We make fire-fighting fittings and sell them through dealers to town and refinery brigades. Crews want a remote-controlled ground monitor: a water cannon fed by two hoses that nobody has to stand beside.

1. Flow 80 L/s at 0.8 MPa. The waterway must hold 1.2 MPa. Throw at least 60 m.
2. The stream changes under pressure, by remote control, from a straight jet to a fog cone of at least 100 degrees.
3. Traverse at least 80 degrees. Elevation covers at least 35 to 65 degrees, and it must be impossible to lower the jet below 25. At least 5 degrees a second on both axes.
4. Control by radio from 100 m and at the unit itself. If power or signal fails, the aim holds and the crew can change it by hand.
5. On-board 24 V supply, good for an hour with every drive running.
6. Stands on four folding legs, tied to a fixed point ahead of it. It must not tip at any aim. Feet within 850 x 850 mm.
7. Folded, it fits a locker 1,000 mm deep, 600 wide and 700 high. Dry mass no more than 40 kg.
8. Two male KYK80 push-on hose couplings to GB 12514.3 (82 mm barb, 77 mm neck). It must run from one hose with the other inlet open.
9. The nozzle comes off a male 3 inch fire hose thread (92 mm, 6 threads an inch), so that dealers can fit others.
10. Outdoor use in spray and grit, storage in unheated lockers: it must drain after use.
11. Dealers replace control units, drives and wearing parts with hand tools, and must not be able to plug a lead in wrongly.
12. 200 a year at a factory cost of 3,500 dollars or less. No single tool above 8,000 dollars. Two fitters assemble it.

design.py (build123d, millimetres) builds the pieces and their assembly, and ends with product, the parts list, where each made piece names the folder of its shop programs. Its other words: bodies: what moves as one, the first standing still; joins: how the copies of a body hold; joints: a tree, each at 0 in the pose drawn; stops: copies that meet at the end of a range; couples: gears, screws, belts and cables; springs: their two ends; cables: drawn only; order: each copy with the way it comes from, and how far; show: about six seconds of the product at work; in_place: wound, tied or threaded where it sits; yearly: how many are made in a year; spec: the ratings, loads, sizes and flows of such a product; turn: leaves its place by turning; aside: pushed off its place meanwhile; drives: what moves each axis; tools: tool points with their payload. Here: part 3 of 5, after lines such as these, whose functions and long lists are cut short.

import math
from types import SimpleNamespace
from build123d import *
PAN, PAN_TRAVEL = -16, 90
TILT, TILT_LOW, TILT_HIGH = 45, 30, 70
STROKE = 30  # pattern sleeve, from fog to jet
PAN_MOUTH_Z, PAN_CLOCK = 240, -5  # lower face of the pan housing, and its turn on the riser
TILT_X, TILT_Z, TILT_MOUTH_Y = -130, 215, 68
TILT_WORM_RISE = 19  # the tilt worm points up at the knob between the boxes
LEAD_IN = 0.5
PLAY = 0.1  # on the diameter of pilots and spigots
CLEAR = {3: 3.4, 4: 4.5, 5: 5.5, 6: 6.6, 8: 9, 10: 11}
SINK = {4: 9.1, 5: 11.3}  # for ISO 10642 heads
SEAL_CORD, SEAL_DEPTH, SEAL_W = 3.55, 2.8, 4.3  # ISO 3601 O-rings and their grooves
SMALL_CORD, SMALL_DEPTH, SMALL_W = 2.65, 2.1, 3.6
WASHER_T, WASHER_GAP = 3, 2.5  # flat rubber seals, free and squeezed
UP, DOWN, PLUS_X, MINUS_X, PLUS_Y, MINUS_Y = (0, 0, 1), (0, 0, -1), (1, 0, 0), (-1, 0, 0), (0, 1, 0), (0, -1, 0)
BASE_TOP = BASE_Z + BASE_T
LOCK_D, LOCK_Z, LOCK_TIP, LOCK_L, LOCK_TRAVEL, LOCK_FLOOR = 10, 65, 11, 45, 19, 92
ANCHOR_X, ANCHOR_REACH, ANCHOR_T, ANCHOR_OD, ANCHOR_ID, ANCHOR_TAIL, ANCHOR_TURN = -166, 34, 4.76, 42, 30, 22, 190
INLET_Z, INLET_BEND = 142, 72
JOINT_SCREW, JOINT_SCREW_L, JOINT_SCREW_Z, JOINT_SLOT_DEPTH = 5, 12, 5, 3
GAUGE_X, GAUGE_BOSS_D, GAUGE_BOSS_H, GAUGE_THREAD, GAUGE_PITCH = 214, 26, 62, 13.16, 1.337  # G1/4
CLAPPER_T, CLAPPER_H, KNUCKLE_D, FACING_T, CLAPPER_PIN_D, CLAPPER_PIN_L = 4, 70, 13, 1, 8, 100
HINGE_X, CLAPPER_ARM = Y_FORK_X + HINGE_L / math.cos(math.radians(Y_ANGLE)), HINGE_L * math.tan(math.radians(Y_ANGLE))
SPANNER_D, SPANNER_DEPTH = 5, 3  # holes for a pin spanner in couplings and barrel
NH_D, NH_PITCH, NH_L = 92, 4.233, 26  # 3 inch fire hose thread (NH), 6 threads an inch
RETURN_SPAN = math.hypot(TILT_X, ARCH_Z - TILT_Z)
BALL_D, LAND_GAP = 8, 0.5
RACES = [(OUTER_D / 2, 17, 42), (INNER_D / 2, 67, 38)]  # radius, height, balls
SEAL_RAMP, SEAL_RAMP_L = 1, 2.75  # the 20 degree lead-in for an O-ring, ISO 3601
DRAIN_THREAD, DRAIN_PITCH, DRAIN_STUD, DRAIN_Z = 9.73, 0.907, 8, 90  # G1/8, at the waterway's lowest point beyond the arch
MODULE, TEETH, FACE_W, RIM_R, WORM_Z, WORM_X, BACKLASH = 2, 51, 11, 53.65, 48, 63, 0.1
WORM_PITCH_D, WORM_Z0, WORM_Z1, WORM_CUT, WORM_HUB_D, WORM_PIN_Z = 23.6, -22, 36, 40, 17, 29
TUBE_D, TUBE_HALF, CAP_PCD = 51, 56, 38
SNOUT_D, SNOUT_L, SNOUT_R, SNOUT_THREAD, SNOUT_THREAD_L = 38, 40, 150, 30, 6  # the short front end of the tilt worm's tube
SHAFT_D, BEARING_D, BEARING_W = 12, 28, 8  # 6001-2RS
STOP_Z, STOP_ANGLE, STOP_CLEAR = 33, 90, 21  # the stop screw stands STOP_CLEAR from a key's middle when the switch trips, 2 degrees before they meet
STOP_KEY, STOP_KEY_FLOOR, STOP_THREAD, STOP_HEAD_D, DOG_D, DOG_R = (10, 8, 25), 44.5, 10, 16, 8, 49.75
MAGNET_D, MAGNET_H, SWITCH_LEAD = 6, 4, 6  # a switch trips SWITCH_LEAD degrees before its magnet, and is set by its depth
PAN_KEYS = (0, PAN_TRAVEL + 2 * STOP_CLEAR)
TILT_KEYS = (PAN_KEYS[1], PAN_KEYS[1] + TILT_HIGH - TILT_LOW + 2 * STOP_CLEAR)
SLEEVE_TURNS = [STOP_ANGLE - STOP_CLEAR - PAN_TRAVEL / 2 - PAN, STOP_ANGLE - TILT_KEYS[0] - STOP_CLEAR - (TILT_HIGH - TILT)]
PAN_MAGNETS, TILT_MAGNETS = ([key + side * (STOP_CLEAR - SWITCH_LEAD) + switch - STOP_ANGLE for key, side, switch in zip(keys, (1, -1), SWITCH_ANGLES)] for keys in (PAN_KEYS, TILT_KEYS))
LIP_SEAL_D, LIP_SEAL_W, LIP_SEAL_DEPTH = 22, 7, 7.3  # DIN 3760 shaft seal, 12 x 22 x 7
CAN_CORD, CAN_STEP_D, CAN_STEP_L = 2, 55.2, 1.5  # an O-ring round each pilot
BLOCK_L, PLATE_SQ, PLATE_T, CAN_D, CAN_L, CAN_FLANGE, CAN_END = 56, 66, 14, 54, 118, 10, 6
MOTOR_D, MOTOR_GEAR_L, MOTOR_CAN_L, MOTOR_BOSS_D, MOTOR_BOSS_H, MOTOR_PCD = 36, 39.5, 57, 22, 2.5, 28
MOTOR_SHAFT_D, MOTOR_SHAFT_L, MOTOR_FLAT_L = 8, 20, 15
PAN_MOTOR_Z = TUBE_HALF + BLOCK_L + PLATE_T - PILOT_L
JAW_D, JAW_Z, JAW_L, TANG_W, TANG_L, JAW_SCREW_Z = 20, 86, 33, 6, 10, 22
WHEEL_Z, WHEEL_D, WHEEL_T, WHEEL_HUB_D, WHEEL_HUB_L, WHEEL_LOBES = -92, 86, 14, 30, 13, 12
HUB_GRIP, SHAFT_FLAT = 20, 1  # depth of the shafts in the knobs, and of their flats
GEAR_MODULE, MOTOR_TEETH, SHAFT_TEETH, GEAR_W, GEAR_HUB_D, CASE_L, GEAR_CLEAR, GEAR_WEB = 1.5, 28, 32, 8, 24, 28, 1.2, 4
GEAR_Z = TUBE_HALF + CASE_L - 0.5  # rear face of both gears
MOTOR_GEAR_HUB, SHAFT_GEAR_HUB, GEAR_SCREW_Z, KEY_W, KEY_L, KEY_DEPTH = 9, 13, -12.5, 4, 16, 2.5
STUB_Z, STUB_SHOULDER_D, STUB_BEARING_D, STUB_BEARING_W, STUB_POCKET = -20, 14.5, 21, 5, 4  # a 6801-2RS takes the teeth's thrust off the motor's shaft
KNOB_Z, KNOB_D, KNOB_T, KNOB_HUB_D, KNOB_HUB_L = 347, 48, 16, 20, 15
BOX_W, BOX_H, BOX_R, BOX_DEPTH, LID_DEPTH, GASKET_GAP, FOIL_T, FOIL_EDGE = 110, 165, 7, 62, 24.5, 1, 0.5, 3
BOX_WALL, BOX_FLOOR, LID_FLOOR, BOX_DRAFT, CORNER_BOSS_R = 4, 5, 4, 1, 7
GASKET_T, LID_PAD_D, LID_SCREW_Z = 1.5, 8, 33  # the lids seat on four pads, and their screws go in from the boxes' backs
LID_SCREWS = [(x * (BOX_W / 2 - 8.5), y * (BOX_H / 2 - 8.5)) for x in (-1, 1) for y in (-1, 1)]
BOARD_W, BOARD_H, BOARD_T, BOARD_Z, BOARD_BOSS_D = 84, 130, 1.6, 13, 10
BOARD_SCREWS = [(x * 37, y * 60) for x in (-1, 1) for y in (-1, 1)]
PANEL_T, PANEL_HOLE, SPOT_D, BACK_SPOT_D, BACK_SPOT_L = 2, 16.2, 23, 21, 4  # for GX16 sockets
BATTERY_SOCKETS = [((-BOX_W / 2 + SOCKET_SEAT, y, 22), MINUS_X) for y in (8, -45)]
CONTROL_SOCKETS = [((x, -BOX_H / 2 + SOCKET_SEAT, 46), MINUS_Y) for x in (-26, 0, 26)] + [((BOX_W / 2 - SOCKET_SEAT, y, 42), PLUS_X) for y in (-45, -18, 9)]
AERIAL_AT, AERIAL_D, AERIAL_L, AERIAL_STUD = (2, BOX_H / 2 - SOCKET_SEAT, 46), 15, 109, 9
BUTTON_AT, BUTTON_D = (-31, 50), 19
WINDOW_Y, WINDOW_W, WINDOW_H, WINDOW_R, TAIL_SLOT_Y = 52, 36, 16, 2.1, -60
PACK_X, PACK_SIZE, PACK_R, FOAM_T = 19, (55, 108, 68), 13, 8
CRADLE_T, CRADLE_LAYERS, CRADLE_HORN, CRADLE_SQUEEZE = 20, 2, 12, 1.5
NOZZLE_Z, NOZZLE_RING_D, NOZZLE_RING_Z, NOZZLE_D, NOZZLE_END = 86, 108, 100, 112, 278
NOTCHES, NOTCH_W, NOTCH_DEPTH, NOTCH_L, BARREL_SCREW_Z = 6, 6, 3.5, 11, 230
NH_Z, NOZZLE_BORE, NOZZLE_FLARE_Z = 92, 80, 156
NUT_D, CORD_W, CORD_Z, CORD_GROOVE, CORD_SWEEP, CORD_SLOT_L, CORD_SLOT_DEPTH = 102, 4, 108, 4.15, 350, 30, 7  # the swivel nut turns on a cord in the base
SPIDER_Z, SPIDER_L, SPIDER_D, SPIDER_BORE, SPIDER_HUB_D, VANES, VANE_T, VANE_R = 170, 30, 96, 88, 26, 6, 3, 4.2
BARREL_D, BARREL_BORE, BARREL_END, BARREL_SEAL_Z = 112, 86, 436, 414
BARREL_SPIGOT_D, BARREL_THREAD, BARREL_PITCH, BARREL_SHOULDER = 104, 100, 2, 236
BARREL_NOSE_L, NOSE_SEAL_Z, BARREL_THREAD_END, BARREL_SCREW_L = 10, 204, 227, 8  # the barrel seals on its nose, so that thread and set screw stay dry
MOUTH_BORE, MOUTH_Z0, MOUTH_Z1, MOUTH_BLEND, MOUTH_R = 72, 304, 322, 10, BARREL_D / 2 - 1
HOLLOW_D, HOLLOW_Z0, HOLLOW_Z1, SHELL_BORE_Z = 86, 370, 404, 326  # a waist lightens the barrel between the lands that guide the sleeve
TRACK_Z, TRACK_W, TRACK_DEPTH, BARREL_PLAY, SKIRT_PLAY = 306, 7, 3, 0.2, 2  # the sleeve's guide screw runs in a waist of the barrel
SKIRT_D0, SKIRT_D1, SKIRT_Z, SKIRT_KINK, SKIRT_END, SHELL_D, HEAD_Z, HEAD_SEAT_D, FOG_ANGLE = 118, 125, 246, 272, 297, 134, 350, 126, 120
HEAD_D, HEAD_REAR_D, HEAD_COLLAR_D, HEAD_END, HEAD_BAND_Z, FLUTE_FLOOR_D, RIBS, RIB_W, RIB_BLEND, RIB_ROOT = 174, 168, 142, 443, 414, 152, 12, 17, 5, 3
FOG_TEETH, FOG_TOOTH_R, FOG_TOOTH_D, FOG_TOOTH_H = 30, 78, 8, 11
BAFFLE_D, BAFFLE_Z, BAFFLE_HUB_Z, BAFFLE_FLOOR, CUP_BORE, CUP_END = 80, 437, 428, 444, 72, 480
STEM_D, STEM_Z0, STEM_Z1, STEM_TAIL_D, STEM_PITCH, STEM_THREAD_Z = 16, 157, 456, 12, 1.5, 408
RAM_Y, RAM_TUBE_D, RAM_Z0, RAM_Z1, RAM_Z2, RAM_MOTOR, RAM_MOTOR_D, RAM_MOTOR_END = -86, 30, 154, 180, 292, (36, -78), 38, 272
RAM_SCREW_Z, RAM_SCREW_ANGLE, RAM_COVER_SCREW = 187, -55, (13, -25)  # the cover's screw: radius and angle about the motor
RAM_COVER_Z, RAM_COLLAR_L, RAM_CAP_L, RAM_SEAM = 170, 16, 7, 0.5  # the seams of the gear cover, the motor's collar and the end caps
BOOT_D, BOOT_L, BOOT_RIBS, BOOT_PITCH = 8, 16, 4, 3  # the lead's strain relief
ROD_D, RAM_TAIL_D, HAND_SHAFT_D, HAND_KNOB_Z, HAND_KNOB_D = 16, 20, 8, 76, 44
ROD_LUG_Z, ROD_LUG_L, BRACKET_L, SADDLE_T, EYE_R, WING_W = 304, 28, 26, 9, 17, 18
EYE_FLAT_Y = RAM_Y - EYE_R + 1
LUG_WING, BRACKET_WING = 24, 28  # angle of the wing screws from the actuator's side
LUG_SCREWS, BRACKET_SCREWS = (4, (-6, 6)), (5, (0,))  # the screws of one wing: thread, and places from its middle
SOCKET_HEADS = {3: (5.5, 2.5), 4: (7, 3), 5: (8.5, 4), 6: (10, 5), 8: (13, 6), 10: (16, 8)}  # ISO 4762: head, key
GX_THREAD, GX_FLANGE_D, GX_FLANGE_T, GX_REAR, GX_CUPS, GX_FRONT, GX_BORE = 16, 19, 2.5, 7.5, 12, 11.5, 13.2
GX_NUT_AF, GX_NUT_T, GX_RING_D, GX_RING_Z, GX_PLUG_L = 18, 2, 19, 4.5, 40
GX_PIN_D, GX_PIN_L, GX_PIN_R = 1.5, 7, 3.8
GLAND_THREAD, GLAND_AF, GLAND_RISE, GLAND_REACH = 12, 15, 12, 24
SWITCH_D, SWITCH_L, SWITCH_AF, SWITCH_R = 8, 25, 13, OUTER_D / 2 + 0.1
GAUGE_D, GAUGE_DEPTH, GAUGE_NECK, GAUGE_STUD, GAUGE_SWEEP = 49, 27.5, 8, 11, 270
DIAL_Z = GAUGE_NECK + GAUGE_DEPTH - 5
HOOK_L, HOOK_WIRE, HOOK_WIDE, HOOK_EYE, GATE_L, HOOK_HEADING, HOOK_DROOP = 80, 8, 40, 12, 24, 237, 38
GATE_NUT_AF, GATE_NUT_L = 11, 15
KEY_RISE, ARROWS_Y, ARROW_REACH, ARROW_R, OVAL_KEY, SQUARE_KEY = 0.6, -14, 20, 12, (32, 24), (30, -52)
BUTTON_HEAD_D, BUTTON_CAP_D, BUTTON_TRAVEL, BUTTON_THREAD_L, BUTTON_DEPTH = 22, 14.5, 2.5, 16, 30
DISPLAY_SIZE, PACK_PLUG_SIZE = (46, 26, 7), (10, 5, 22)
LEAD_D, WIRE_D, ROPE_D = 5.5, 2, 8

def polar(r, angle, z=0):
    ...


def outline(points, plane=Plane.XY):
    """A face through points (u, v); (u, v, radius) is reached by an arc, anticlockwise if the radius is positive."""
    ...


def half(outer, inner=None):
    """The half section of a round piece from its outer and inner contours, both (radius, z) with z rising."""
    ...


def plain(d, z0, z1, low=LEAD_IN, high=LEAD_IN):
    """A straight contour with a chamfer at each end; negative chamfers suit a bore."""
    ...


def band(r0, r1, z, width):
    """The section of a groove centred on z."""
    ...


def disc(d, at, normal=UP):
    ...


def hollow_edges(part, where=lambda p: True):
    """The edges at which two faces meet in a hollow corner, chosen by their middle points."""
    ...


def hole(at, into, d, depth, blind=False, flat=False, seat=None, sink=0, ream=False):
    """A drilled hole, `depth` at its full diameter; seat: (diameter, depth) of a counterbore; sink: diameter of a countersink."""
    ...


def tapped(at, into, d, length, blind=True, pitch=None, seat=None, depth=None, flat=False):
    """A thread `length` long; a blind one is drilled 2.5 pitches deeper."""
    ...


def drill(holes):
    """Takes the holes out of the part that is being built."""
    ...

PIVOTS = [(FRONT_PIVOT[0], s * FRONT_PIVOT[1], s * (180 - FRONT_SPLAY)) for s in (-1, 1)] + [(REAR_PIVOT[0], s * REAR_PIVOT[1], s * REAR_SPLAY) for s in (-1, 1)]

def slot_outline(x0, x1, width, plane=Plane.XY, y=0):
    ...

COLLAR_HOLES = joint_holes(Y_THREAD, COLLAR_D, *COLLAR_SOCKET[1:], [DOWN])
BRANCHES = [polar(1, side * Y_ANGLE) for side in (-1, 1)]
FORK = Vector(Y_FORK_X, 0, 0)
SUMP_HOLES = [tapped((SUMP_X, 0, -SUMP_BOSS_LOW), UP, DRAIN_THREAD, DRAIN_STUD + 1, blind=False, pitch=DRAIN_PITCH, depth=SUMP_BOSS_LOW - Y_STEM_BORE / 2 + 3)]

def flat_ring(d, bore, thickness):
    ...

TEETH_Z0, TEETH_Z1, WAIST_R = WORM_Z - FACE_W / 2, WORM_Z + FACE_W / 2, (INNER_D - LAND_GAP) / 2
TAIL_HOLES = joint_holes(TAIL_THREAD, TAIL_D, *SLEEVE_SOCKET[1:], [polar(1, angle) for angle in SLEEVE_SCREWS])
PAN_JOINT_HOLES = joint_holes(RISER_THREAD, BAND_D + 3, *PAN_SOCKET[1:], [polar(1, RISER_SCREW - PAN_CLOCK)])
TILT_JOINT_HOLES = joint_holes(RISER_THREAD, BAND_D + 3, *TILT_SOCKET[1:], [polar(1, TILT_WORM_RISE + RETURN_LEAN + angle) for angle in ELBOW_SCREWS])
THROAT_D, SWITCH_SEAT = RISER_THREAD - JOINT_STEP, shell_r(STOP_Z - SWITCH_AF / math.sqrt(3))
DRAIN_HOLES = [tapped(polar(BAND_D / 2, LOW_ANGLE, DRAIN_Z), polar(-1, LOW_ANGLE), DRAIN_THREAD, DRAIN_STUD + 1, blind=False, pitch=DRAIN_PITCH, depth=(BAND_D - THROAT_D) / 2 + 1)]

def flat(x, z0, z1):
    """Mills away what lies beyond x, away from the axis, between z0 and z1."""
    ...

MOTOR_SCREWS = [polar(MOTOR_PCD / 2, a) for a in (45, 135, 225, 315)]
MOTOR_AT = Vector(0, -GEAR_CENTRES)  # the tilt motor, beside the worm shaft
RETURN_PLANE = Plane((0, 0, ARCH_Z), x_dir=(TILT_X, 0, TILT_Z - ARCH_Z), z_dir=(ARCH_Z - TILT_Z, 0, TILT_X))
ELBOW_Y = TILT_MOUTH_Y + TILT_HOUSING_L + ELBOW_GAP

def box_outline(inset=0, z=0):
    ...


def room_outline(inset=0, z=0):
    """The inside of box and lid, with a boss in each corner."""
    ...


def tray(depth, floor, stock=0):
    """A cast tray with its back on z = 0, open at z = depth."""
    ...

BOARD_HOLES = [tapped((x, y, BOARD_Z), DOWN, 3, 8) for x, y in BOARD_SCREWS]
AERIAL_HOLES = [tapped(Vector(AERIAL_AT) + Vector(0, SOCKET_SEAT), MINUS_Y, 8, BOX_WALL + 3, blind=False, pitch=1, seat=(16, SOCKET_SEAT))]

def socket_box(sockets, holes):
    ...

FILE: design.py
def make_battery_box():
    return socket_box(BATTERY_SOCKETS, [])


def make_control_box():
    return socket_box(CONTROL_SOCKETS, BOARD_HOLES + AERIAL_HOLES)


# The lids lie face down: z = 0 is the front, and x is mirrored against the boxes.
LID_HOLES = [tapped((x, y, LID_DEPTH + GASKET_GAP), DOWN, 4, 13) for x, y in LID_SCREWS]
BUTTON_HOLES = [hole((-BUTTON_AT[0], BUTTON_AT[1], 0), UP, BUTTON_D + 0.5, LID_FLOOR)]


def window_outlines():
    with BuildSketch() as windows:
        with Locations((0, WINDOW_Y)):
            RectangleRounded(WINDOW_W, WINDOW_H, WINDOW_R)
        with Locations((0, TAIL_SLOT_Y)):  # for the keypad's tail
            RectangleRounded(16, 5, WINDOW_R)
    return windows.sketch


def plain_lid():
    with BuildPart() as lid:
        add(tray(LID_DEPTH, LID_FLOOR))
        for x, y in LID_SCREWS:
            extrude(disc(LID_PAD_D, (x, y, LID_DEPTH)), GASKET_GAP)
        drill(LID_HOLES)
    return lid.part


def make_battery_lid():
    with BuildPart() as lid:
        add(plain_lid())
        drill(BUTTON_HOLES)
    return lid.part


def make_control_lid():
    with BuildPart() as lid:
        add(plain_lid())
        extrude(window_outlines(), LID_FLOOR, mode=Mode.SUBTRACT)
    return lid.part


def make_box_gasket():
    with BuildPart() as gasket:
        extrude(box_outline(0.3), GASKET_T)
        extrude(room_outline(), GASKET_T, mode=Mode.SUBTRACT)
        with Locations(*LID_SCREWS):
            Hole(LID_PAD_D / 2 + 0.1)
    return gasket.part


def make_face_foil():
    with BuildPart() as foil:
        extrude(box_outline(FOIL_EDGE), FOIL_T)
        with Locations(BUTTON_AT):
            Hole(BUTTON_HEAD_D / 2 + 0.3)
    return foil.part


def make_battery_pad():
    with BuildPart() as pad:
        with BuildSketch():
            RectangleRounded(PACK_SIZE[0] - 4, PACK_SIZE[1] - 6, 5)
        extrude(amount=FOAM_T)
    return pad.part


def make_battery_cradle():
    """Fills one end of the box, and grips the pack's corners."""
    end = PACK_SIZE[1] / 2
    with BuildPart() as cradle:
        with BuildSketch():
            Polygon((-BOX_W, BOX_H), (-BOX_W, end + 4), (PACK_X - PACK_SIZE[0] / 2 - CRADLE_HORN, end + 4), (PACK_X - PACK_SIZE[0] / 2 - CRADLE_HORN, end - PACK_R - CRADLE_HORN),
                    (BOX_W, end - PACK_R - CRADLE_HORN), (BOX_W, BOX_H), align=None)
            add(room_outline(1), mode=Mode.INTERSECT)
            with Locations((PACK_X, 0)):
                RectangleRounded(*(size - 2 * CRADLE_SQUEEZE for size in PACK_SIZE[:2]), PACK_R - CRADLE_SQUEEZE, mode=Mode.SUBTRACT)
        extrude(amount=CRADLE_T)
    return cradle.part


def make_control_board():
    with BuildPart() as board:
        with BuildSketch():
            RectangleRounded(BOARD_W, BOARD_H, 3)
            with Locations(*BOARD_SCREWS):
                Circle(1.6, mode=Mode.SUBTRACT)
        extrude(amount=BOARD_T)
    return board.part


# ---------------------------------------------------------------- nozzle
WASHER_Z, SPIDER_END = NOZZLE_Z + NH_L, SPIDER_Z + SPIDER_L
NUT_STEP, NUT_END, BASE_FACE = NOZZLE_RING_Z - 0.3, WASHER_Z + WASHER_GAP - 0.5, WASHER_Z + WASHER_GAP
NUT_OUTER = [*plain(NOZZLE_RING_D, NOZZLE_Z, NUT_STEP, 1), *plain(NUT_D - BARREL_PLAY, NUT_STEP, NUT_END, 0)[1:]]
NUT_INNER = [*plain(NH_D + 1, NOZZLE_Z, NH_Z + 1, -LEAD_IN, 0)[:3], (NH_D / 2, NH_Z + 1), (NH_D / 2, CORD_Z), (NH_D / 2 + 0.5, CORD_Z), (NH_D / 2 + 0.5, NUT_END)]
NUT_GROOVE = ((NUT_D - CORD_W) / 2 - 0.1, CORD_Z, CORD_GROOVE)


def notch_outline():
    """For a hook spanner."""
    return slot_outline(NOZZLE_RING_D / 2 - NOTCH_DEPTH, NOZZLE_RING_D / 2 + 2 * NOTCH_W, NOTCH_W, Plane.XY.offset(NOZZLE_Z))


def make_nozzle_nut():
    with BuildPart() as nut:
        revolve(half(NUT_OUTER, NUT_INNER), Axis.Z)
        revolve(band(NUT_GROOVE[0], NUT_D, *NUT_GROOVE[1:]), Axis.Z, mode=Mode.SUBTRACT)
        for k in range(NOTCHES):
            extrude(notch_outline().rotate(Axis.Z, 360 * k / NOTCHES), NOTCH_L, mode=Mode.SUBTRACT)
    return nut.part


def make_nut_cord():
    with BuildPart() as cord:
        revolve(band((NUT_D - CORD_W) / 2, (NUT_D + CORD_W) / 2, CORD_Z, CORD_W).rotate(Axis.Z, -CORD_SWEEP / 2), Axis.Z, CORD_SWEEP)
    return cord.part


NOZZLE_OUTER = plain(NOZZLE_D, NOZZLE_RING_Z, NOZZLE_END, 1, 1)
NOZZLE_REAR = [*plain(NUT_D, NOZZLE_RING_Z, BASE_FACE, -LEAD_IN, 0)[:3], (NOZZLE_BORE / 2, BASE_FACE)]
NOSE_END, BARREL_RELIEF_R = SPIDER_END + BARREL_NOSE_L, BARREL_THREAD / 2 - 1.5
NOZZLE_THREAD_Z0, NOZZLE_THREAD_Z1, NOZZLE_RELIEF_R = NOSE_END - 0.5, BARREL_THREAD_END - 0.5, BARREL_THREAD / 2 + 0.3
NOZZLE_FRONT = [(NOZZLE_BORE / 2, NOZZLE_FLARE_Z), (SPIDER_BORE / 2, NOZZLE_FLARE_Z + 12), (SPIDER_BORE / 2, SPIDER_Z), (SPIDER_D / 2, SPIDER_Z),
                (SPIDER_D / 2, NOZZLE_THREAD_Z0 - SEAL_RAMP_L), (SPIDER_D / 2 + SEAL_RAMP, NOZZLE_THREAD_Z0), (BARREL_THREAD / 2, NOZZLE_THREAD_Z0), (BARREL_THREAD / 2, NOZZLE_THREAD_Z1),
                (NOZZLE_RELIEF_R, NOZZLE_THREAD_Z1), (NOZZLE_RELIEF_R, BARREL_SHOULDER - 1), *plain(BARREL_SPIGOT_D, BARREL_SHOULDER - 1, NOZZLE_END, 0, -1)[1:]]
NOZZLE_GROOVES = [((NUT_D + CORD_W) / 2 + 0.1, CORD_Z, CORD_GROOVE), (NOZZLE_RELIEF_R, NOZZLE_THREAD_Z0 + BARREL_PITCH, 2 * BARREL_PITCH)]
BRACKET_Z = RAM_Z0 - BRACKET_L


def wing_holes(r, z, wing, screws, length, blind):
    d, places = screws
    return [tapped(polar(r, side * wing - 90, z + place), polar(-1, side * wing - 90), d, length, blind) for side in (-1, 1) for place in places]


NOZZLE_HOLES = wing_holes(NOZZLE_D / 2, BRACKET_Z + BRACKET_L / 2, BRACKET_WING, BRACKET_SCREWS, 8.5, True)
NOZZLE_HOLES += [tapped((NOZZLE_D / 2, 0, BARREL_SCREW_Z), MINUS_X, 5, NOZZLE_D / 2 - NOZZLE_RELIEF_R + 1, blind=False)]  # its screw bears on the plain floor behind the barrel's thread


def cord_slot():
    """The cord is pushed in here, along its groove."""
    return slot_outline(-CORD_SLOT_L / 2, CORD_SLOT_L / 2, CORD_GROOVE + 0.4, Plane((CORD_SLOT_DEPTH - NOZZLE_D / 2, 0, CORD_Z), x_dir=PLUS_Y, z_dir=MINUS_X))


def make_nozzle_base():
    with BuildPart() as base:
        revolve(half(NOZZLE_OUTER, NOZZLE_REAR + NOZZLE_FRONT), Axis.Z)
        for groove in NOZZLE_GROOVES:
            revolve(band(0, *groove), Axis.Z, mode=Mode.SUBTRACT)
        extrude(cord_slot(), CORD_SLOT_DEPTH, mode=Mode.SUBTRACT)
        drill(NOZZLE_HOLES)
    return base.part


# The gap between barrel and baffle meters the water. The sheet leaves from the barrel's rim, clear of the head; pushed forward, the sleeve turns it with its plain bore and takes no thrust from it.
FOG = math.radians(FOG_ANGLE / 2)
MOUTH_BLEND_Z = BARREL_END - (MOUTH_R - MOUTH_BORE / 2) / math.tan(FOG) - MOUTH_BLEND * math.tan(FOG / 2)
BARREL_OUTER = [*plain(SPIDER_D - PLAY, SPIDER_END, NOSE_END, high=0)[:3], *plain(BARREL_THREAD, NOSE_END, BARREL_SHOULDER, 1.5, 0)[:3],
                *plain(BARREL_SPIGOT_D - BARREL_PLAY, BARREL_SHOULDER, NOZZLE_END + 0.5, high=0)[:3], *plain(BARREL_D - BARREL_PLAY, NOZZLE_END + 0.5, BARREL_END)]
BARREL_INNER = [(BARREL_BORE / 2, SPIDER_END), (BARREL_BORE / 2, MOUTH_Z0), (MOUTH_BORE / 2, MOUTH_Z1), (MOUTH_BORE / 2, MOUTH_BLEND_Z),
                (MOUTH_BORE / 2 + MOUTH_BLEND * (1 - math.cos(FOG)), MOUTH_BLEND_Z + MOUTH_BLEND * math.sin(FOG), -MOUTH_BLEND), (MOUTH_R, BARREL_END)]
BARREL_GROOVES = [(BARREL_RELIEF_R, (BARREL_THREAD_END + BARREL_SHOULDER) / 2, BARREL_SHOULDER - BARREL_THREAD_END), (SPIDER_D / 2 - SMALL_DEPTH, NOSE_SEAL_Z, SMALL_W), (BARREL_D / 2 - SEAL_DEPTH, BARREL_SEAL_Z, SEAL_W),
                  (BARREL_D / 2 - TRACK_DEPTH, TRACK_Z + STROKE / 2, STROKE + TRACK_W), (HOLLOW_D / 2, (HOLLOW_Z0 + HOLLOW_Z1) / 2, HOLLOW_Z1 - HOLLOW_Z0)]
BARREL_HOLES = [hole((0, side * BARREL_D / 2, HOLLOW_Z0 - 3 * SPANNER_D), (0, -side, 0), SPANNER_D, 2 * SPANNER_DEPTH, blind=True) for side in (-1, 1)]


def make_barrel():
    with BuildPart() as barrel:
        revolve(half(BARREL_OUTER, BARREL_INNER), Axis.Z)
        for floor, z, width in BARREL_GROOVES:
            revolve(band(floor, BARREL_D, z, width), Axis.Z, mode=Mode.SUBTRACT)
        drill(BARREL_HOLES)
    return barrel.part


# The skirt covers the base's end through the whole stroke, so that no gap opens for a finger. Its wide bore takes the screw holes past the O-ring.
SHELL_OUTER = [(SKIRT_D0 / 2 - LEAD_IN, SKIRT_Z), (SKIRT_D0 / 2, SKIRT_Z + LEAD_IN), (SKIRT_D1 / 2, SKIRT_KINK), (SKIRT_D1 / 2, SKIRT_END), *plain(SHELL_D, SKIRT_END, HEAD_Z, 2), *plain(HEAD_SEAT_D, HEAD_Z, BARREL_END, 0, 0)[1:3]]
SHELL_INNER = [*plain(NOZZLE_D + SKIRT_PLAY, SKIRT_Z, SHELL_BORE_Z, -0.3, 0)[:3], *plain(BARREL_D, SHELL_BORE_Z + SEAL_RAMP_L, BARREL_END, 0, -0.3)[1:]]
SHELL_WALL = (SHELL_D - NOZZLE_D - SKIRT_PLAY) / 2
SHELL_HOLES = wing_holes(SHELL_D / 2, ROD_LUG_Z + ROD_LUG_L / 2, LUG_WING, LUG_SCREWS, SHELL_WALL + 1, False) + [tapped((-SHELL_D / 2, 0, TRACK_Z), PLUS_X, 6, SHELL_WALL + 1, blind=False)]


def make_pattern_sleeve():
    with BuildPart() as sleeve:
        revolve(half(SHELL_OUTER, SHELL_INNER), Axis.Z)
        drill(SHELL_HOLES)
    return sleeve.part


def make_nozzle_head():
    rim, floor, collar = HEAD_D / 2, FLUTE_FLOOR_D / 2, HEAD_COLLAR_D / 2
    hub = [(collar - 2, HEAD_Z), (collar, HEAD_Z + 2, 2), (collar, HEAD_Z + 4), (floor, HEAD_Z + 9, 5), (floor, BARREL_END)]
    front = [(floor, HEAD_BAND_Z - 5), (floor + 5, HEAD_BAND_Z, -5), (rim - 3, HEAD_BAND_Z), (rim, HEAD_BAND_Z + 3, 3), (rim, HEAD_END - 4), (rim - 4, HEAD_END, 4)]
    inner = [(HEAD_SEAT_D / 2, HEAD_Z), (HEAD_SEAT_D / 2, BARREL_END), (FOG_TOOTH_R - FOG_TOOTH_D / 2 - 1, HEAD_END - 5), (FOG_TOOTH_R - FOG_TOOTH_D / 2 - 0.5, HEAD_END)]
    root = collar - 2
    crest = [(root, HEAD_Z + 5), (HEAD_REAR_D / 2, HEAD_Z + 5 + HEAD_REAR_D / 2 - root, HEAD_REAR_D / 2 - root), (rim - 0.5, HEAD_BAND_Z + 4), (root, HEAD_BAND_Z + 4)]
    with BuildPart(mode=Mode.PRIVATE) as rib:
        extrude(outline(crest, Plane.XZ), RIB_W / 2, both=True)
        fillet([e for e in rib.edges() if abs((e @ 0.5).Y) > 1 and (e @ 0.5).X > root + 1 and (e @ 0.5).Z < HEAD_BAND_Z], RIB_BLEND)
    with BuildPart(mode=Mode.PRIVATE) as tooth:
        revolve(half([(FOG_TOOTH_D / 2, HEAD_END - 1), (FOG_TOOTH_D / 2 - 1, HEAD_END + FOG_TOOTH_H - 2.5), (0.5, HEAD_END + FOG_TOOTH_H, 2.6)]), Axis.Z)
    with BuildPart() as head:
        revolve(half(hub), Axis.Z)
        with PolarLocations(0, RIBS, 180 / RIBS):
            add(rib.part)
        fillet(hollow_edges(head.part, lambda p: math.hypot(p.X, p.Y) > collar + 0.1 and p.Z < HEAD_BAND_Z), RIB_ROOT)
        revolve(half(front), Axis.Z)
        revolve(half(inner), Axis.Z, mode=Mode.SUBTRACT)
        with PolarLocations(FOG_TOOTH_R, FOG_TEETH):
            add(tooth.part)
    return head.part


SPIDER_OUTER, SPIDER_INNER = plain(SPIDER_D - PLAY, SPIDER_Z, SPIDER_END), plain(STEM_TAIL_D + 0.2, SPIDER_Z, SPIDER_END, -0.2, -0.2)


def spider_windows():
    with BuildSketch() as windows:
        Circle(SPIDER_BORE / 2)
        Circle(SPIDER_HUB_D / 2, mode=Mode.SUBTRACT)
        with PolarLocations(SPIDER_D / 4, VANES):
            Rectangle(SPIDER_D / 2, VANE_T, mode=Mode.SUBTRACT)
        fillet(windows.vertices(), VANE_R)
    return windows.sketch


def make_spider():
    with BuildPart() as spider:
        revolve(half(SPIDER_OUTER, SPIDER_INNER), Axis.Z)
        extrude(spider_windows().moved(Pos(0, 0, SPIDER_Z)), SPIDER_L, mode=Mode.SUBTRACT)
    return spider.part


STEM_OUTER = [*plain(STEM_TAIL_D, STEM_Z0, SPIDER_END, 1.2, 0)[:3], *plain(STEM_D, SPIDER_END, STEM_Z1, 0.3, 1)]


def make_stem():
    with BuildPart() as stem:
        revolve(half(STEM_OUTER), Axis.Z)
    return stem.part


BAFFLE_OUTER = [(STEM_D / 2 + 5, BAFFLE_HUB_Z), *plain(BAFFLE_D, BAFFLE_Z, CUP_END, 0, 1.5)[1:]]
BAFFLE_INNER = [(STEM_D / 2, BAFFLE_HUB_Z), (STEM_D / 2, BAFFLE_FLOOR), *plain(CUP_BORE, BAFFLE_FLOOR, CUP_END, 0, -LEAD_IN)[1:]]


def make_baffle():
    with BuildPart() as baffle:
        revolve(half(BAFFLE_OUTER, BAFFLE_INNER), Axis.Z)
    return baffle.part


def saddle_outline(r, wing):
    """A bracket that lies on a tube of radius r, with a wing each side and an eye on the actuator's axis."""
    with BuildSketch() as saddle:
        with Locations(*[Location((0, 0), side * wing - 90) for side in (-1, 1)]):
            with Locations((r + SADDLE_T, 0)):
                Rectangle(SADDLE_T + 8, WING_W, align=(Align.MAX, Align.CENTER))
        corner = polar(r + SADDLE_T, wing - 90) + polar(WING_W / 2, wing - 180)
        Polygon((0, 0), (-corner.X, corner.Y), (corner.X, corner.Y), align=None)
        with Locations((0, RAM_Y)):
            Circle(EYE_R)
            Rectangle(2 * EYE_R, -RAM_Y / 2, align=(Align.CENTER, Align.MIN))
        Circle(r, mode=Mode.SUBTRACT)
        with Locations((0, EYE_FLAT_Y)):
            Rectangle(2 * EYE_R, EYE_R, align=(Align.CENTER, Align.MAX), mode=Mode.SUBTRACT)
        fillet([v for v in saddle.vertices() if abs(abs(v.X) - EYE_R) < 0.01 and v.Y > RAM_Y + 1], 4.2)
    return saddle.sketch


def saddle_holes(r, length, wing, screws):
    d, places = screws
    return [hole(polar(r + SADDLE_T, side * wing - 90, length / 2 + place), polar(-1, side * wing - 90), CLEAR[d], SADDLE_T + 1, sink=SINK[d]) for side in (-1, 1) for place in places]


LUG_WING_HOLES, BRACKET_WING_HOLES = saddle_holes(SHELL_D / 2, ROD_LUG_L, LUG_WING, LUG_SCREWS), saddle_holes(NOZZLE_D / 2, BRACKET_L, BRACKET_WING, BRACKET_SCREWS)
ROD_EYE = [hole((0, RAM_Y, ROD_LUG_L), DOWN, ROD_D + 0.1, ROD_LUG_L)]
ROD_SCREW_HOLES = [hole((0, EYE_FLAT_Y, ROD_LUG_L / 2), PLUS_Y, CLEAR[6], EYE_R - ROD_D / 2)]
BRACKET_EYE = [hole((0, RAM_Y, BRACKET_L), DOWN, RAM_TAIL_D + 0.1, BRACKET_L)]
BRACKET_SCREW_HOLES = [tapped((side * EYE_R, RAM_Y, BRACKET_L / 2), (-side, 0, 0), 6, EYE_R - RAM_TAIL_D / 2 + 1, blind=False) for side in (-1, 1)]


def make_rod_lug():
    with BuildPart() as lug:
        extrude(saddle_outline(SHELL_D / 2, LUG_WING), ROD_LUG_L)
        drill(ROD_EYE + ROD_SCREW_HOLES + LUG_WING_HOLES)
    return lug.part


def make_actuator_bracket():
    with BuildPart() as bracket:
        extrude(saddle_outline(NOZZLE_D / 2, BRACKET_WING), BRACKET_L)
        drill(BRACKET_EYE + BRACKET_SCREW_HOLES + BRACKET_WING_HOLES)
    return bracket.part


def make_nozzle_washer():
    return flat_ring(NH_D + 0.5, NOZZLE_BORE, WASHER_T)


# ---------------------------------------------------------------- standard parts
def hexagon(af, z=0):
    with BuildSketch(Plane.XY.offset(z)) as shape:
        RegularPolygon(af / 2, 6, major_radius=False)
    return shape.sketch


def shank(d, length):
    return plain(d, -length, 0, min(0.12 * d, 0.6), 0)[:3]


def round_part(outer, inner=None, key=0, key_depth=0):
    """A turned shape, with a hexagon socket in its top if it takes a key."""
    with BuildPart() as part:
        revolve(half(outer, inner), Axis.Z)
        if key:
            extrude(hexagon(key, outer[-1][1]), -key_depth, mode=Mode.SUBTRACT)
    return part.part


def cap_screw(d, length):
    head, key = SOCKET_HEADS[d]
    return round_part(shank(d, length) + plain(head, 0, d, 0, d / 10)[1:], key=key, key_depth=0.55 * d)


def countersunk_screw(d, length):
    return round_part(shank(d, length)[:2] + [(d / 2, -0.62 * d), (1.12 * d, 0)], key=SOCKET_HEADS[d][1] * 0.8, key_depth=0.44 * d)


def set_screw(d, length):
    return round_part(shank(d, length), key=d / 2, key_depth=0.39 * length)


def dowel(d, length):
    return round_part(plain(d, 0, length, d / 10, d / 10))


def o_ring(bore, cord):
    with BuildPart() as ring:
        Torus((bore + cord) / 2, cord / 2)
    return ring.part


def hex_nut(d, af, height):
    with BuildPart() as nut:
        extrude(hexagon(af), height)
        revolve(half(plain(af * 1.16, 0, height, height / 6, height / 6), [(d / 2, 0), (d / 2, height)]), Axis.Z, mode=Mode.INTERSECT)
    return nut.part


def make_dome_nut():
    with BuildPart() as nut:
        add(hex_nut(STEM_TAIL_D, 18, 9.6))
        revolve(half([(8.55, 9.6), (8.55, 15.45), (0, 24, 8.55)], [(STEM_TAIL_D / 2, 9.6), (STEM_TAIL_D / 2, 14.4), (0, 17)]), Axis.Z)
    return nut.part


def make_ball():
    with BuildPart() as ball:
        Sphere(BALL_D / 2)
    return ball.part


def spring_pin(d, length):
    with BuildPart() as pin:
        revolve(half(plain(d, -length, 0, 0.1 * d, 0.1 * d), plain(0.6 * d, -length, 0, 0, 0)[1:3]), Axis.Z)
        Box(0.12 * d, d, 2 * length, align=(Align.CENTER, Align.MAX, Align.CENTER), mode=Mode.SUBTRACT)
    return pin.part


def parallel_key(width, height, length):
    with BuildPart() as key:
        extrude(slot_outline(-length / 2, length / 2, width), height)
    return key.part


def bearing_rings(d, parting, width):
    """The inner and the outer ring of a ball bearing for the 12 mm shafts."""
    return flat_ring(parting, SHAFT_D, width), round_part(plain(d, 0, width, 0.3, 0.3), plain(parting, 0, width, 0, 0)[1:3])


def make_lip_seal():
    """Its air side lies on z = 0."""
    r, h, w = SHAFT_D / 2, (LIP_SEAL_D - SHAFT_D) / 2, LIP_SEAL_W
    ring = [(0.93, 0), (1, 0.1), (1, 0.9), (0.93, 1), (0.76, 1), (0.72, 0.95), (0.72, 0.28)]
    lips = [(0.3, 0.28), (0.25, 0.42), (0.3, 0.56), (0.4, 0.6), (0.4, 0.72), (0.36, 0.88), (0.3, 0.95), (0.23, 0.95), (0, 0.72), (0.2, 0.28), (0.21, 0.18), (0, 0.1), (0, 0.04), (0.22, 0)]
    with BuildPart() as seal:
        revolve(outline([(r + a * h, b * w) for a, b in ring] + [(r + a * w, b * w) for a, b in lips], Plane.XZ), Axis.Z)
    return seal.part


def make_clapper_nut():
    with BuildPart() as nut:
        add(hex_nut(5, 8, 4.7))
        revolve(half([(3.75, 4.7), (3.2, 6.2)], [(2.5, 4.7), (2.5, 6.2)]), Axis.Z)
    return nut.part


def make_grease_nipple():
    with BuildPart() as nipple:
        revolve(half(shank(6, 5.5) + [(3, 3), (2.45, 4.4), (2.45, 5.8), (3.25, 6.8), (3.25, 7.9), (1.6, 10.5)]), Axis.Z)
        extrude(hexagon(7), 3)
    return nipple.part


def make_drain_valve():
    """A spring lifts its ball once the pressure is gone; drawn shut."""
    with BuildPart() as valve:
        revolve(half(shank(DRAIN_THREAD, DRAIN_STUD) + plain(12, 0, 16, 0, 1)[1:]), Axis.Z)
        extrude(hexagon(14), 8)
        for z, depth in ((-DRAIN_STUD, 10), (16, -6)):
            extrude(disc(5, (0, 0, z)), depth, mode=Mode.SUBTRACT)
    return valve.part


def make_thumb_screw():
    with BuildPart() as screw:
        revolve(half(shank(5, 16) + [(5, 0), (5, 7.5), *plain(20, 7.5, 11.5)]), Axis.Z)
        with Locations((0, 0, 9.5)), PolarLocations(10, 30):
            Box(0.6, 0.6, 4, rotation=(0, 0, 45), mode=Mode.SUBTRACT)
    return screw.part


HOOK_R, HOOK_EYE_R = (HOOK_WIDE - HOOK_WIRE) / 2, (HOOK_EYE + HOOK_WIRE) / 2
HOOK_SPAN = HOOK_L - HOOK_WIRE - HOOK_R - HOOK_EYE_R
HOOK_TURN = 90 - math.degrees(math.asin((HOOK_R - HOOK_EYE_R) / HOOK_SPAN))
GATE_ENDS = polar(HOOK_R, HOOK_TURN), polar(HOOK_R, HOOK_TURN) + polar(GATE_L, HOOK_TURN - 90)


def make_snap_hook():
    """DIN 5299 C; the origin is the centre of its wide end, and the narrow end points to +X."""
    with BuildPart() as hook:
        with BuildLine():
            wide = CenterArc((0, 0), HOOK_R, HOOK_TURN, 360 - 2 * HOOK_TURN)
            narrow = CenterArc((HOOK_SPAN, 0), HOOK_EYE_R, -HOOK_TURN, 2 * HOOK_TURN)
            Line(wide @ 1, narrow @ 0)
            Line(narrow @ 1, GATE_ENDS[1])
        with BuildSketch(Plane(wide @ 0, x_dir=UP, z_dir=wide % 0)):
            Circle(HOOK_WIRE / 2)
        sweep()
    return hook.part


def make_hook_gate():
    run = GATE_ENDS[1] - GATE_ENDS[0]
    with BuildPart() as gate:
        extrude(disc(HOOK_WIRE, GATE_ENDS[0], run), run.length)
        extrude(hexagon(GATE_NUT_AF, (GATE_L - GATE_NUT_L) / 2).moved(Plane(GATE_ENDS[0], x_dir=UP, z_dir=run).location), GATE_NUT_L)  # screw lock
    return gate.part


def make_gauge_case():
    top = GAUGE_NECK + GAUGE_DEPTH
    with BuildPart() as case:
        Box(14, 14, GAUGE_NECK, align=(Align.CENTER, Align.CENTER, Align.MIN))
        revolve(half(shank(GAUGE_THREAD, GAUGE_STUD)), Axis.Z)
        revolve(half([(GAUGE_D / 2 - 3, GAUGE_NECK), (GAUGE_D / 2 - 1, GAUGE_NECK + 2, 2), (GAUGE_D / 2 - 1, top - 6), *plain(GAUGE_D, top - 6, top, 0, 0.9)[1:]]), Axis.Z)
        extrude(disc(GAUGE_D - 5, (0, 0, DIAL_Z)), top, mode=Mode.SUBTRACT)
    return case.part


def make_gauge_dial():
    with BuildPart() as dial:
        with BuildSketch(Plane.XY.offset(DIAL_Z)):
            Circle(GAUGE_D / 2 - 2.6)
            with PolarLocations(18, 17, -45, GAUGE_SWEEP, endpoint=True):
                Rectangle(3, 0.6, mode=Mode.SUBTRACT)
        extrude(amount=0.5)
    return dial.part


def make_gauge_pointer():
    with BuildPart() as pointer:
        with BuildSketch(Plane.XY.offset(DIAL_Z + 0.7)):
            Circle(2.5)
            Polygon((-1.2, -6), (1.2, -6), (0.2, 17), (-0.2, 17), align=None, rotation=GAUGE_SWEEP / 2)
        extrude(amount=0.5)
        extrude(disc(3, (0, 0, DIAL_Z + 0.5)), 0.2)
    return pointer.part


def lobed_knob(d, thickness, hub_d, hub_l, lobes, bore, screw, dish=0, dish_depth=4, boss=0):
    """A moulded knob on a hub, the hub's end on z = 0, with a tapped hole on +X for its set screw."""
    top = hub_l + thickness
    with BuildPart() as knob:
        revolve(half([(hub_d / 2, 0), (hub_d / 2, hub_l), (d / 2 - 2, hub_l), (d / 2, hub_l + 2, 2), (d / 2, top - 2), (d / 2 - 2, top, 2)]), Axis.Z)
        notch = math.pi * d / lobes / 2.6
        with PolarLocations(d / 2 + 0.68 * notch, lobes):
            Cylinder(notch, 3 * top, mode=Mode.SUBTRACT)
        if dish:
            extrude(disc(dish, (0, 0, top)), -dish_depth, mode=Mode.SUBTRACT)
        if boss:
            revolve(half(plain(boss, top - dish_depth, top, 0, 1)[1:]), Axis.Z)
        extrude(disc(bore, (0, 0, 0)), HUB_GRIP + 0.5, mode=Mode.SUBTRACT)
        extrude(disc(screw, (0, 0, hub_l / 2), PLUS_X), hub_d, mode=Mode.SUBTRACT)
    return knob.part


def make_motor_case():
    end = -MOTOR_GEAR_L - MOTOR_CAN_L
    with BuildPart() as case:
        revolve(half([(5.7, end - 2), (5.7, end), *plain(MOTOR_D - 0.2, end, -MOTOR_GEAR_L, 1, 0)[:3], *plain(MOTOR_D, -MOTOR_GEAR_L, 0, 0.4, 0.4), (MOTOR_BOSS_D / 2, 0), (MOTOR_BOSS_D / 2, MOTOR_BOSS_H)]), Axis.Z)
        with Locations(*[(x, 0, end - 2.5) for x in (-12, 12)]):  # terminals
            Box(0.5, 3.2, 7)
        with Locations(*MOTOR_SCREWS):
            Cylinder(1.5, 14, mode=Mode.SUBTRACT)
        Cylinder(MOTOR_SHAFT_D / 2 + 0.1, 14, mode=Mode.SUBTRACT)
    return case.part


def make_motor_shaft():
    with BuildPart() as shaft:
        revolve(half(plain(MOTOR_SHAFT_D, -7, MOTOR_SHAFT_L, 0, 0.4)[1:]), Axis.Z)
        flat(MOTOR_SHAFT_D / 2 - SHAFT_FLAT, MOTOR_SHAFT_L - MOTOR_FLAT_L, MOTOR_SHAFT_L)
    return shaft.part


def make_elbow_gland():
    """Its thread points to -Z, and the lead leaves along +X."""
    outlet = Plane((0, 0, GLAND_RISE), z_dir=PLUS_X)
    with BuildPart() as gland:
        revolve(half(shank(GLAND_THREAD, CAN_END) + [(7, 0), (7, GLAND_RISE + 5), (4, GLAND_RISE + 8, 3)]), Axis.Z)
        extrude(hexagon(GLAND_AF), 3.5)
        revolve(half([(6, 0), (6, 11), (7.5, 11), (7.5, GLAND_REACH - 3), (4.5, GLAND_REACH, 3)]).moved(outlet.location), Axis(outlet.origin, PLUS_X))
        extrude(disc(9, (0, 0, -CAN_END)), CAN_END + GLAND_RISE + 4, mode=Mode.SUBTRACT)
        extrude(disc(LEAD_D + 0.5, outlet.origin, PLUS_X), GLAND_REACH, mode=Mode.SUBTRACT)
    return gland.part


def make_end_switch():
    """Its sensing face lies on z = 0."""
    with BuildPart() as switch:
        revolve(half(plain(SWITCH_D, 0, SWITCH_L)), Axis.Z)
        extrude(hexagon(SWITCH_AF, SWITCH_SEAT - SWITCH_R), 3)
    return switch.part

def contacts(pins):
    """A ring of contacts; from seven on, one stands in the middle."""
    ring = pins - (pins > 6)
    return [polar(GX_PIN_R, 360 * k / ring) for k in range(ring)] + [Vector()] * (pins > 6)


def make_panel_socket(pins):
    """GX16, pushed in from behind; the panel's back is z = 0."""
    r = GX_THREAD / 2
    with BuildPart() as socket:
        revolve(half([(4.5, -GX_CUPS), (4.5, -GX_REAR), (r, -GX_REAR), (r, -GX_FLANGE_T), (GX_FLANGE_D / 2, -GX_FLANGE_T), (GX_FLANGE_D / 2, 0), *plain(GX_THREAD, 0, GX_FRONT, 0)[1:]]), Axis.Z)
        extrude(disc(GX_BORE, (0, 0, 1)), GX_FRONT, mode=Mode.SUBTRACT)
        with Locations(*contacts(pins)):
            Cylinder(GX_PIN_D / 2, GX_PIN_L, align=(Align.CENTER, Align.CENTER, Align.MIN))
    return socket.part


def make_socket_nut():
    with BuildPart() as nut:
        extrude(hexagon(GX_NUT_AF, PANEL_T), GX_NUT_T)
        Hole(GX_THREAD / 2 + 0.04)
    return nut.part


def knurl(d, z0, z1):
    with Locations((0, 0, (z0 + z1) / 2)), PolarLocations(d / 2, 18):
        Box(0.8, 0.8, z1 - z0, rotation=(0, 0, 45), mode=Mode.SUBTRACT)


def make_cable_plug(pins):
    """GX16, plugged into the socket of the same origin."""
    ring, mouth = GX_RING_Z, GX_FRONT
    with BuildPart() as plug:
        revolve(half([*plain(GX_RING_D, ring, mouth + 3), (8.5, mouth + 3), (8.5, GX_PLUG_L - 11), (5.5, GX_PLUG_L - 8), (5.5, GX_PLUG_L)],
                     [(GX_THREAD / 2, ring), (GX_THREAD / 2, mouth), (GX_BORE / 2 - 0.15, mouth), (GX_BORE / 2 - 0.15, 1.5), (0, 1.5), (0, mouth + 4), (3.5, mouth + 4), (3.5, GX_PLUG_L)]), Axis.Z)
        knurl(GX_RING_D, ring, mouth + 3)
        with Locations(*[(x, 0, GX_PLUG_L - 3.5) for x in (-6.5, 6.5)]):  # ears of the cable clamp
            Box(4, 5, 5)
        with Locations(*contacts(pins)):
            Cylinder(GX_PIN_D / 2, GX_PIN_L + 1, align=(Align.CENTER, Align.CENTER, Align.MIN), mode=Mode.SUBTRACT)
    return plug.part


def make_socket_cap():
    ring, mouth = GX_RING_Z, GX_FRONT
    with BuildPart() as cap:
        revolve(half([*plain(GX_RING_D, ring, mouth + 2), (2.5, mouth + 2), (2.5, mouth + 4)], [(GX_THREAD / 2, ring), (GX_THREAD / 2, mouth), (0, mouth), (0, mouth + 4)]), Axis.Z)
        knurl(GX_RING_D, ring, mouth + 2)
    return cap.part


def make_line_connector():
    """A GX12 pair in a lead, centred on its origin."""
    with BuildPart() as pair:
        revolve(half([(4.5, -21), (4.5, -15), (6.5, -13), (6.5, -5), *plain(15, -5, 5), (6.5, 5), (6.5, 13), (4.5, 15), (4.5, 21)]), Axis.Z)
        knurl(15, -5, 5)
    return pair.part


def make_pack_plug():
    """An XT30 pair, centred on its origin."""
    with BuildPart() as pair:
        Box(*PACK_PLUG_SIZE)
        chamfer(pair.edges().filter_by(Axis.Z).group_by(Axis.X)[0], 1.5)
    return pair.part


def make_aerial():
    r = AERIAL_D / 2
    return round_part(shank(8, AERIAL_STUD) + [(r, 0), (r, 4), (r - 1, 5), (r - 1.5, 38), (r - 3, 44), (r - 3.8, AERIAL_L - 13), (r - 4.5, AERIAL_L - 12.5), (r - 4.5, AERIAL_L - 11), (r - 3, AERIAL_L - 10), (r - 3, AERIAL_L - 4), (0.5, AERIAL_L, 4.2)])


def make_button_body():
    with BuildPart() as body:
        revolve(half([(BUTTON_D / 2 - 1, -BUTTON_DEPTH), (BUTTON_D / 2 - 1, -BUTTON_THREAD_L), *shank(BUTTON_D, BUTTON_THREAD_L), *plain(BUTTON_HEAD_D, 0, 2, 0, 0.8)[1:]]), Axis.Z)
        with Locations(*[(x, 0, -BUTTON_DEPTH - 3.5) for x in (-4.75, 0, 4.75)]):
            Box(0.5, 2.8, 7)
        extrude(disc(BUTTON_CAP_D + 0.2, (0, 0, -0.6 - BUTTON_TRAVEL)), 9, mode=Mode.SUBTRACT)
    return body.part


def make_keypad():
    with BuildPart() as keypad:
        with BuildSketch():
            add(box_outline(FOIL_EDGE))
            with Locations((0, WINDOW_Y)):
                RectangleRounded(WINDOW_W, WINDOW_H, WINDOW_R, mode=Mode.SUBTRACT)
        extrude(amount=FOIL_T)
        with BuildSketch(Plane.XY.offset(FOIL_T)):  # left, right, up, down; jet, fog; sweep, stop
            with Locations((0, ARROWS_Y)), PolarLocations(ARROW_REACH, 4):
                RegularPolygon(ARROW_R, 3)
            with Locations(*[(side * OVAL_KEY[0], OVAL_KEY[1]) for side in (-1, 1)]):
                Ellipse(10, 12)
            with Locations(*[(side * SQUARE_KEY[0], SQUARE_KEY[1]) for side in (-1, 1)]):
                RectangleRounded(18, 18, 3)
        extrude(amount=KEY_RISE)
    return keypad.part


def make_display():
    """Its glass stands in the lid's window; z = 0 is the lid's inner face."""
    with BuildPart() as display:
        Box(*DISPLAY_SIZE, align=(Align.CENTER, Align.CENTER, Align.MAX))
        with BuildSketch():
            RectangleRounded(WINDOW_W - 0.6, WINDOW_H - 0.6, WINDOW_R)
        extrude(amount=LID_FLOOR)
    return display.part


def make_battery_pack():
    with BuildPart() as pack:
        with BuildSketch():
            RectangleRounded(*PACK_SIZE[:2], PACK_R)
        extrude(amount=PACK_SIZE[2] / 2, both=True)
    return pack.part


RAM_AT, RAM_GLAND_Z, BOOT_END = Vector(0, RAM_Y), RAM_Z1 - 5, RAM_MOTOR_D / 2 + BOOT_L


def seamed(d, *ends):
    """The contour of round parts that stand end to end, with a seam between each two."""
    return [p for z0, z1 in zip(ends, ends[1:]) for p in plain(d, z0, z1, RAM_SEAM, RAM_SEAM)]


def make_actuator_case():
    screw_head = round_part([(2.8, -1), (2.8, 0.6), (1.6, 1.7, 2)], key=2, key_depth=1.2)
    boot = Plane((*RAM_MOTOR, RAM_GLAND_Z), z_dir=PLUS_X)
    with BuildPart() as case:
        with BuildSketch(Plane.XY.offset(RAM_Z0)) as block:  # gear block
            with Locations(RAM_AT):
                RectangleRounded(RAM_TUBE_D + 6, RAM_TUBE_D + 6, 3)
            SlotCenterPoint((Vector(RAM_MOTOR) + RAM_AT) / 2 + Vector(4, 0), RAM_MOTOR, RAM_MOTOR_D)
        extrude(amount=RAM_Z1 - RAM_Z0)
        with BuildSketch(Plane.XY.offset(RAM_COVER_Z)):  # its cover's seam
            add(block.sketch_local)
            offset(block.sketch_local, -RAM_SEAM, mode=Mode.SUBTRACT)
        extrude(amount=RAM_SEAM, mode=Mode.SUBTRACT)
        tube = [*plain(RAM_TAIL_D, BRACKET_Z, RAM_Z0 + 1, high=0)[:3], *seamed(RAM_TUBE_D, RAM_Z0 + 1, RAM_Z2 - RAM_CAP_L, RAM_Z2)]
        revolve(half(tube).moved(Pos(RAM_AT)), Axis(RAM_AT, UP))
        motor = seamed(RAM_MOTOR_D, RAM_Z1, RAM_Z1 + RAM_COLLAR_L, RAM_MOTOR_END - RAM_CAP_L) + plain(RAM_MOTOR_D, RAM_MOTOR_END - RAM_CAP_L, RAM_MOTOR_END, RAM_SEAM, 3)
        revolve(half(motor).moved(Pos(RAM_MOTOR)), Axis((*RAM_MOTOR, 0), UP))
        extrude(disc(BOOT_D, boot.origin, PLUS_X), BOOT_END)
        for k in range(1, BOOT_RIBS + 1):
            revolve(band(BOOT_D / 2 - 1, BOOT_D, BOOT_END - k * BOOT_PITCH, BOOT_PITCH / 3).moved(boot.location), Axis(boot.origin, PLUS_X), mode=Mode.SUBTRACT)
        with Locations(Plane(RAM_AT + polar(RAM_TUBE_D / 2, RAM_SCREW_ANGLE, RAM_SCREW_Z), z_dir=polar(1, RAM_SCREW_ANGLE)), Plane(Vector(RAM_MOTOR) + polar(*RAM_COVER_SCREW, RAM_Z0), z_dir=DOWN)):
            add(screw_head)
        extrude(disc(ROD_D + 0.2, RAM_AT + Vector(0, 0, RAM_Z2)), -2 * STROKE, mode=Mode.SUBTRACT)
        extrude(disc(HAND_SHAFT_D + 0.1, RAM_AT + Vector(0, 0, BRACKET_Z)), BRACKET_L, mode=Mode.SUBTRACT)
    return case.part


def make_actuator_rod():
    with BuildPart() as rod:
        revolve(half(plain(ROD_D, RAM_Z2 - 2 * STROKE, ROD_LUG_Z + ROD_LUG_L)), Axis.Z)
        extrude(disc(6, (0, 0, ROD_LUG_Z + ROD_LUG_L / 2), PLUS_Y), ROD_D, both=True, mode=Mode.SUBTRACT)
    return rod.part


# ---------------------------------------------------------------- where the pieces stand
def facing(at, way, x_dir=None):
    return Plane(at, x_dir=x_dir, z_dir=way).location


def seats(holes):
    """Where the heads of the screws in these holes bear."""
    return [facing(h.at + h.into * (h.seat[1] if h.seat else 0), -h.into) for h in holes]


def point(frame, *at):
    return [round(v, 3) for v in (frame * Pos(*at)).position]


def way(frame, *along):
    return [round(v, 5) for v in (frame * Pos(*along)).position - frame.position]


FLIP, FRAME = Rot(180, 0, 0), Location()
LEGS = [Location((x, y), angle) for x, y, angle in PIVOTS]
LOCKS = [leg * facing((LOCK_TIP, 0, LOCK_Z), PLUS_X, DOWN) for leg in LEGS]
ANCHOR = Pos(ANCHOR_X, 0, BASE_TOP) * Rot(0, 0, ANCHOR_TURN)
HOOK = Pos((ANCHOR * Pos(ANCHOR_REACH, 0, ANCHOR_T)).position) * Rot(0, 0, HOOK_HEADING) * Pos(ANCHOR_ID / 2, 0, 0) * Rot(0, HOOK_DROOP, 0) * Pos(HOOK_WIDE / 2 - HOOK_WIRE - 0.1, 0, 0) * Rot(90, 0, 0)
Y_BODY = Pos(0, 0, INLET_Z)
PORTS = [Y_BODY * facing(FORK, branch) for branch in BRANCHES]
CLAPPER = Pos(HINGE_X, 0, INLET_Z)
FACINGS = [CLAPPER * facing((-CLAPPER_ARM, side * CLAPPER_T / 2, 0), (0, side, 0)) for side in (-1, 1)]
GAUGE = Pos(GAUGE_X, 0, INLET_Z + GAUGE_BOSS_H)

TURRET = Rot(0, 0, PAN)
NOZZLE = TURRET * Pos(TILT_X, 0, TILT_Z) * Rot(0, TILT - 90, 0)
SWIVELS = [TURRET * Pos(0, 0, PAN_MOUTH_Z) * Rot(0, 0, PAN_CLOCK), TURRET * Pos(TILT_X, TILT_MOUTH_Y, TILT_Z) * Rot(0, -TILT_WORM_RISE, 0) * facing((0, 0, 0), PLUS_Y, UP)]
SLEEVES = [swivel * Rot(0, 0, turn) for swivel, turn in zip(SWIVELS, SLEEVE_TURNS)]
RETURN = TURRET * RETURN_PLANE.location
ELBOW = RETURN * facing((RETURN_SPAN, ELBOW_Y, 0), PLUS_Y, DOWN)
JOINT_SCREWS = [frame * facing(h.at + h.into * (h.thread - 1 + JOINT_SLOT_DEPTH - JOINT_SCREW_L), -h.into)
                for frame, holes in ((SLEEVES[0], TAIL_HOLES), (SLEEVES[1], TAIL_HOLES), (FRAME, COLLAR_HOLES), (SWIVELS[0], PAN_JOINT_HOLES), (SWIVELS[1], TILT_JOINT_HOLES)) for h in holes]
DRAINS = [SWIVELS[1] * seats(DRAIN_HOLES)[0], Y_BODY * seats(SUMP_HOLES)[0]]
STOP_KEYS = [sleeve * facing(polar(STOP_KEY_FLOOR, a, STOP_Z), polar(1, a), polar(1, a + 90)) for sleeve, angles in zip(SLEEVES, (PAN_KEYS, TILT_KEYS)) for a in angles]
MAGNETS = [sleeve * facing(polar(WAIST_R - MAGNET_H, a, STOP_Z), polar(1, a)) for sleeve, angles in zip(SLEEVES, (PAN_MAGNETS, TILT_MAGNETS)) for a in angles]
BALL_TURNS = [(r, z, k * 360 / count) for r, z, count in RACES for k in reversed(range(count))]  # from the plug hole
SLEEVE_RINGS = [[at * Pos(0, 0, z) * side for at in SLEEVES for side in (FRAME, Rot(0, 180, 0))] for _, z, _ in RACES]  # the gaps of a pair lie opposite
HOUSING_RINGS = [[at * Pos(0, 0, z) * Rot(0, 0, STOP_ANGLE) * side for at in SWIVELS for side in (FRAME, FLIP)] for _, z, _ in RACES]
TUBES = [swivel * Pos(WORM_X, 0, WORM_Z) * Rot(-90, 0, 0) for swivel in SWIVELS]
WORM_TURNS = [(180 - TEETH * turn) % 360 for turn in SLEEVE_TURNS]
WORMS = [tube * Rot(0, 0, turn) for tube, turn in zip(TUBES, WORM_TURNS)]
TUBE_ENDS = [end * Pos(0, 0, TUBE_HALF) for end in (TUBES[0] * FLIP, *TUBES)]  # handwheel, pan motor, gear case
BEARINGS = [tube * end * Pos(0, 0, abs(z)) for tube in TUBES for end, z in ((FLIP, WORM_Z0), (FRAME, WORM_Z1))]
BEARING_PLUG = TUBES[1] * FLIP * Pos(0, 0, SNOUT_L)
MOTOR_PLATE, GEAR_PLATE = TUBE_ENDS[1] * Pos(0, 0, BLOCK_L), TUBE_ENDS[2] * Pos(0, 0, CASE_L)
TILT_MOTOR_AXIS = TUBES[1] * Pos(MOTOR_AT) * Rot(0, 0, (180 - WORM_TURNS[1] * SHAFT_TEETH) / MOTOR_TEETH)
MOTORS = [TUBES[0] * Pos(0, 0, PAN_MOTOR_Z) * FLIP, GEAR_PLATE * Pos(MOTOR_AT) * Pos(0, 0, GEAR_WEB) * FLIP]
MOTOR_SHAFTS = [WORMS[0] * Pos(0, 0, PAN_MOTOR_Z) * FLIP, TILT_MOTOR_AXIS * Pos(0, 0, TUBE_HALF + CASE_L + GEAR_WEB) * FLIP]
CANS = [MOTOR_PLATE * Pos(0, 0, PLATE_T), GEAR_PLATE * Pos(MOTOR_AT) * Pos(0, 0, PLATE_T)]
STUB_BEARING = TILT_MOTOR_AXIS * Pos(0, 0, GEAR_Z + STUB_Z) * FLIP
CAN_SEALS = [face * Pos(0, 0, -CAN_STEP_L / 2) for face in (*CANS, MOTOR_PLATE * FLIP)]
GLANDS = [can * Pos(0, 0, CAN_L) * Rot(0, 0, turn) for can, turn in zip(CANS, (90, -90))]
HANDWHEEL, TILT_KNOB = WORMS[0] * Pos(0, 0, WHEEL_Z) * FLIP, WORMS[1] * Pos(0, 0, KNOB_Z)
HAND_KNOB = NOZZLE * Pos(0, RAM_Y, HAND_KNOB_Z) * FLIP
SET_SCREW_X = MOTOR_SHAFT_D / 2 - SHAFT_FLAT + 6
HUB_SCREWS = [WORMS[0] * facing((SET_SCREW_X, 0, JAW_Z + JAW_SCREW_Z), PLUS_X), TILT_MOTOR_AXIS * facing((SET_SCREW_X, 0, GEAR_Z + GEAR_SCREW_Z), PLUS_X)]
KNOB_SCREWS = [knob * facing((r + 5, 0, KNOB_HUB_L / 2), PLUS_X) for knob, r in ((TILT_KNOB, SHAFT_D / 2 - SHAFT_FLAT), (HAND_KNOB, HAND_SHAFT_D / 2))]
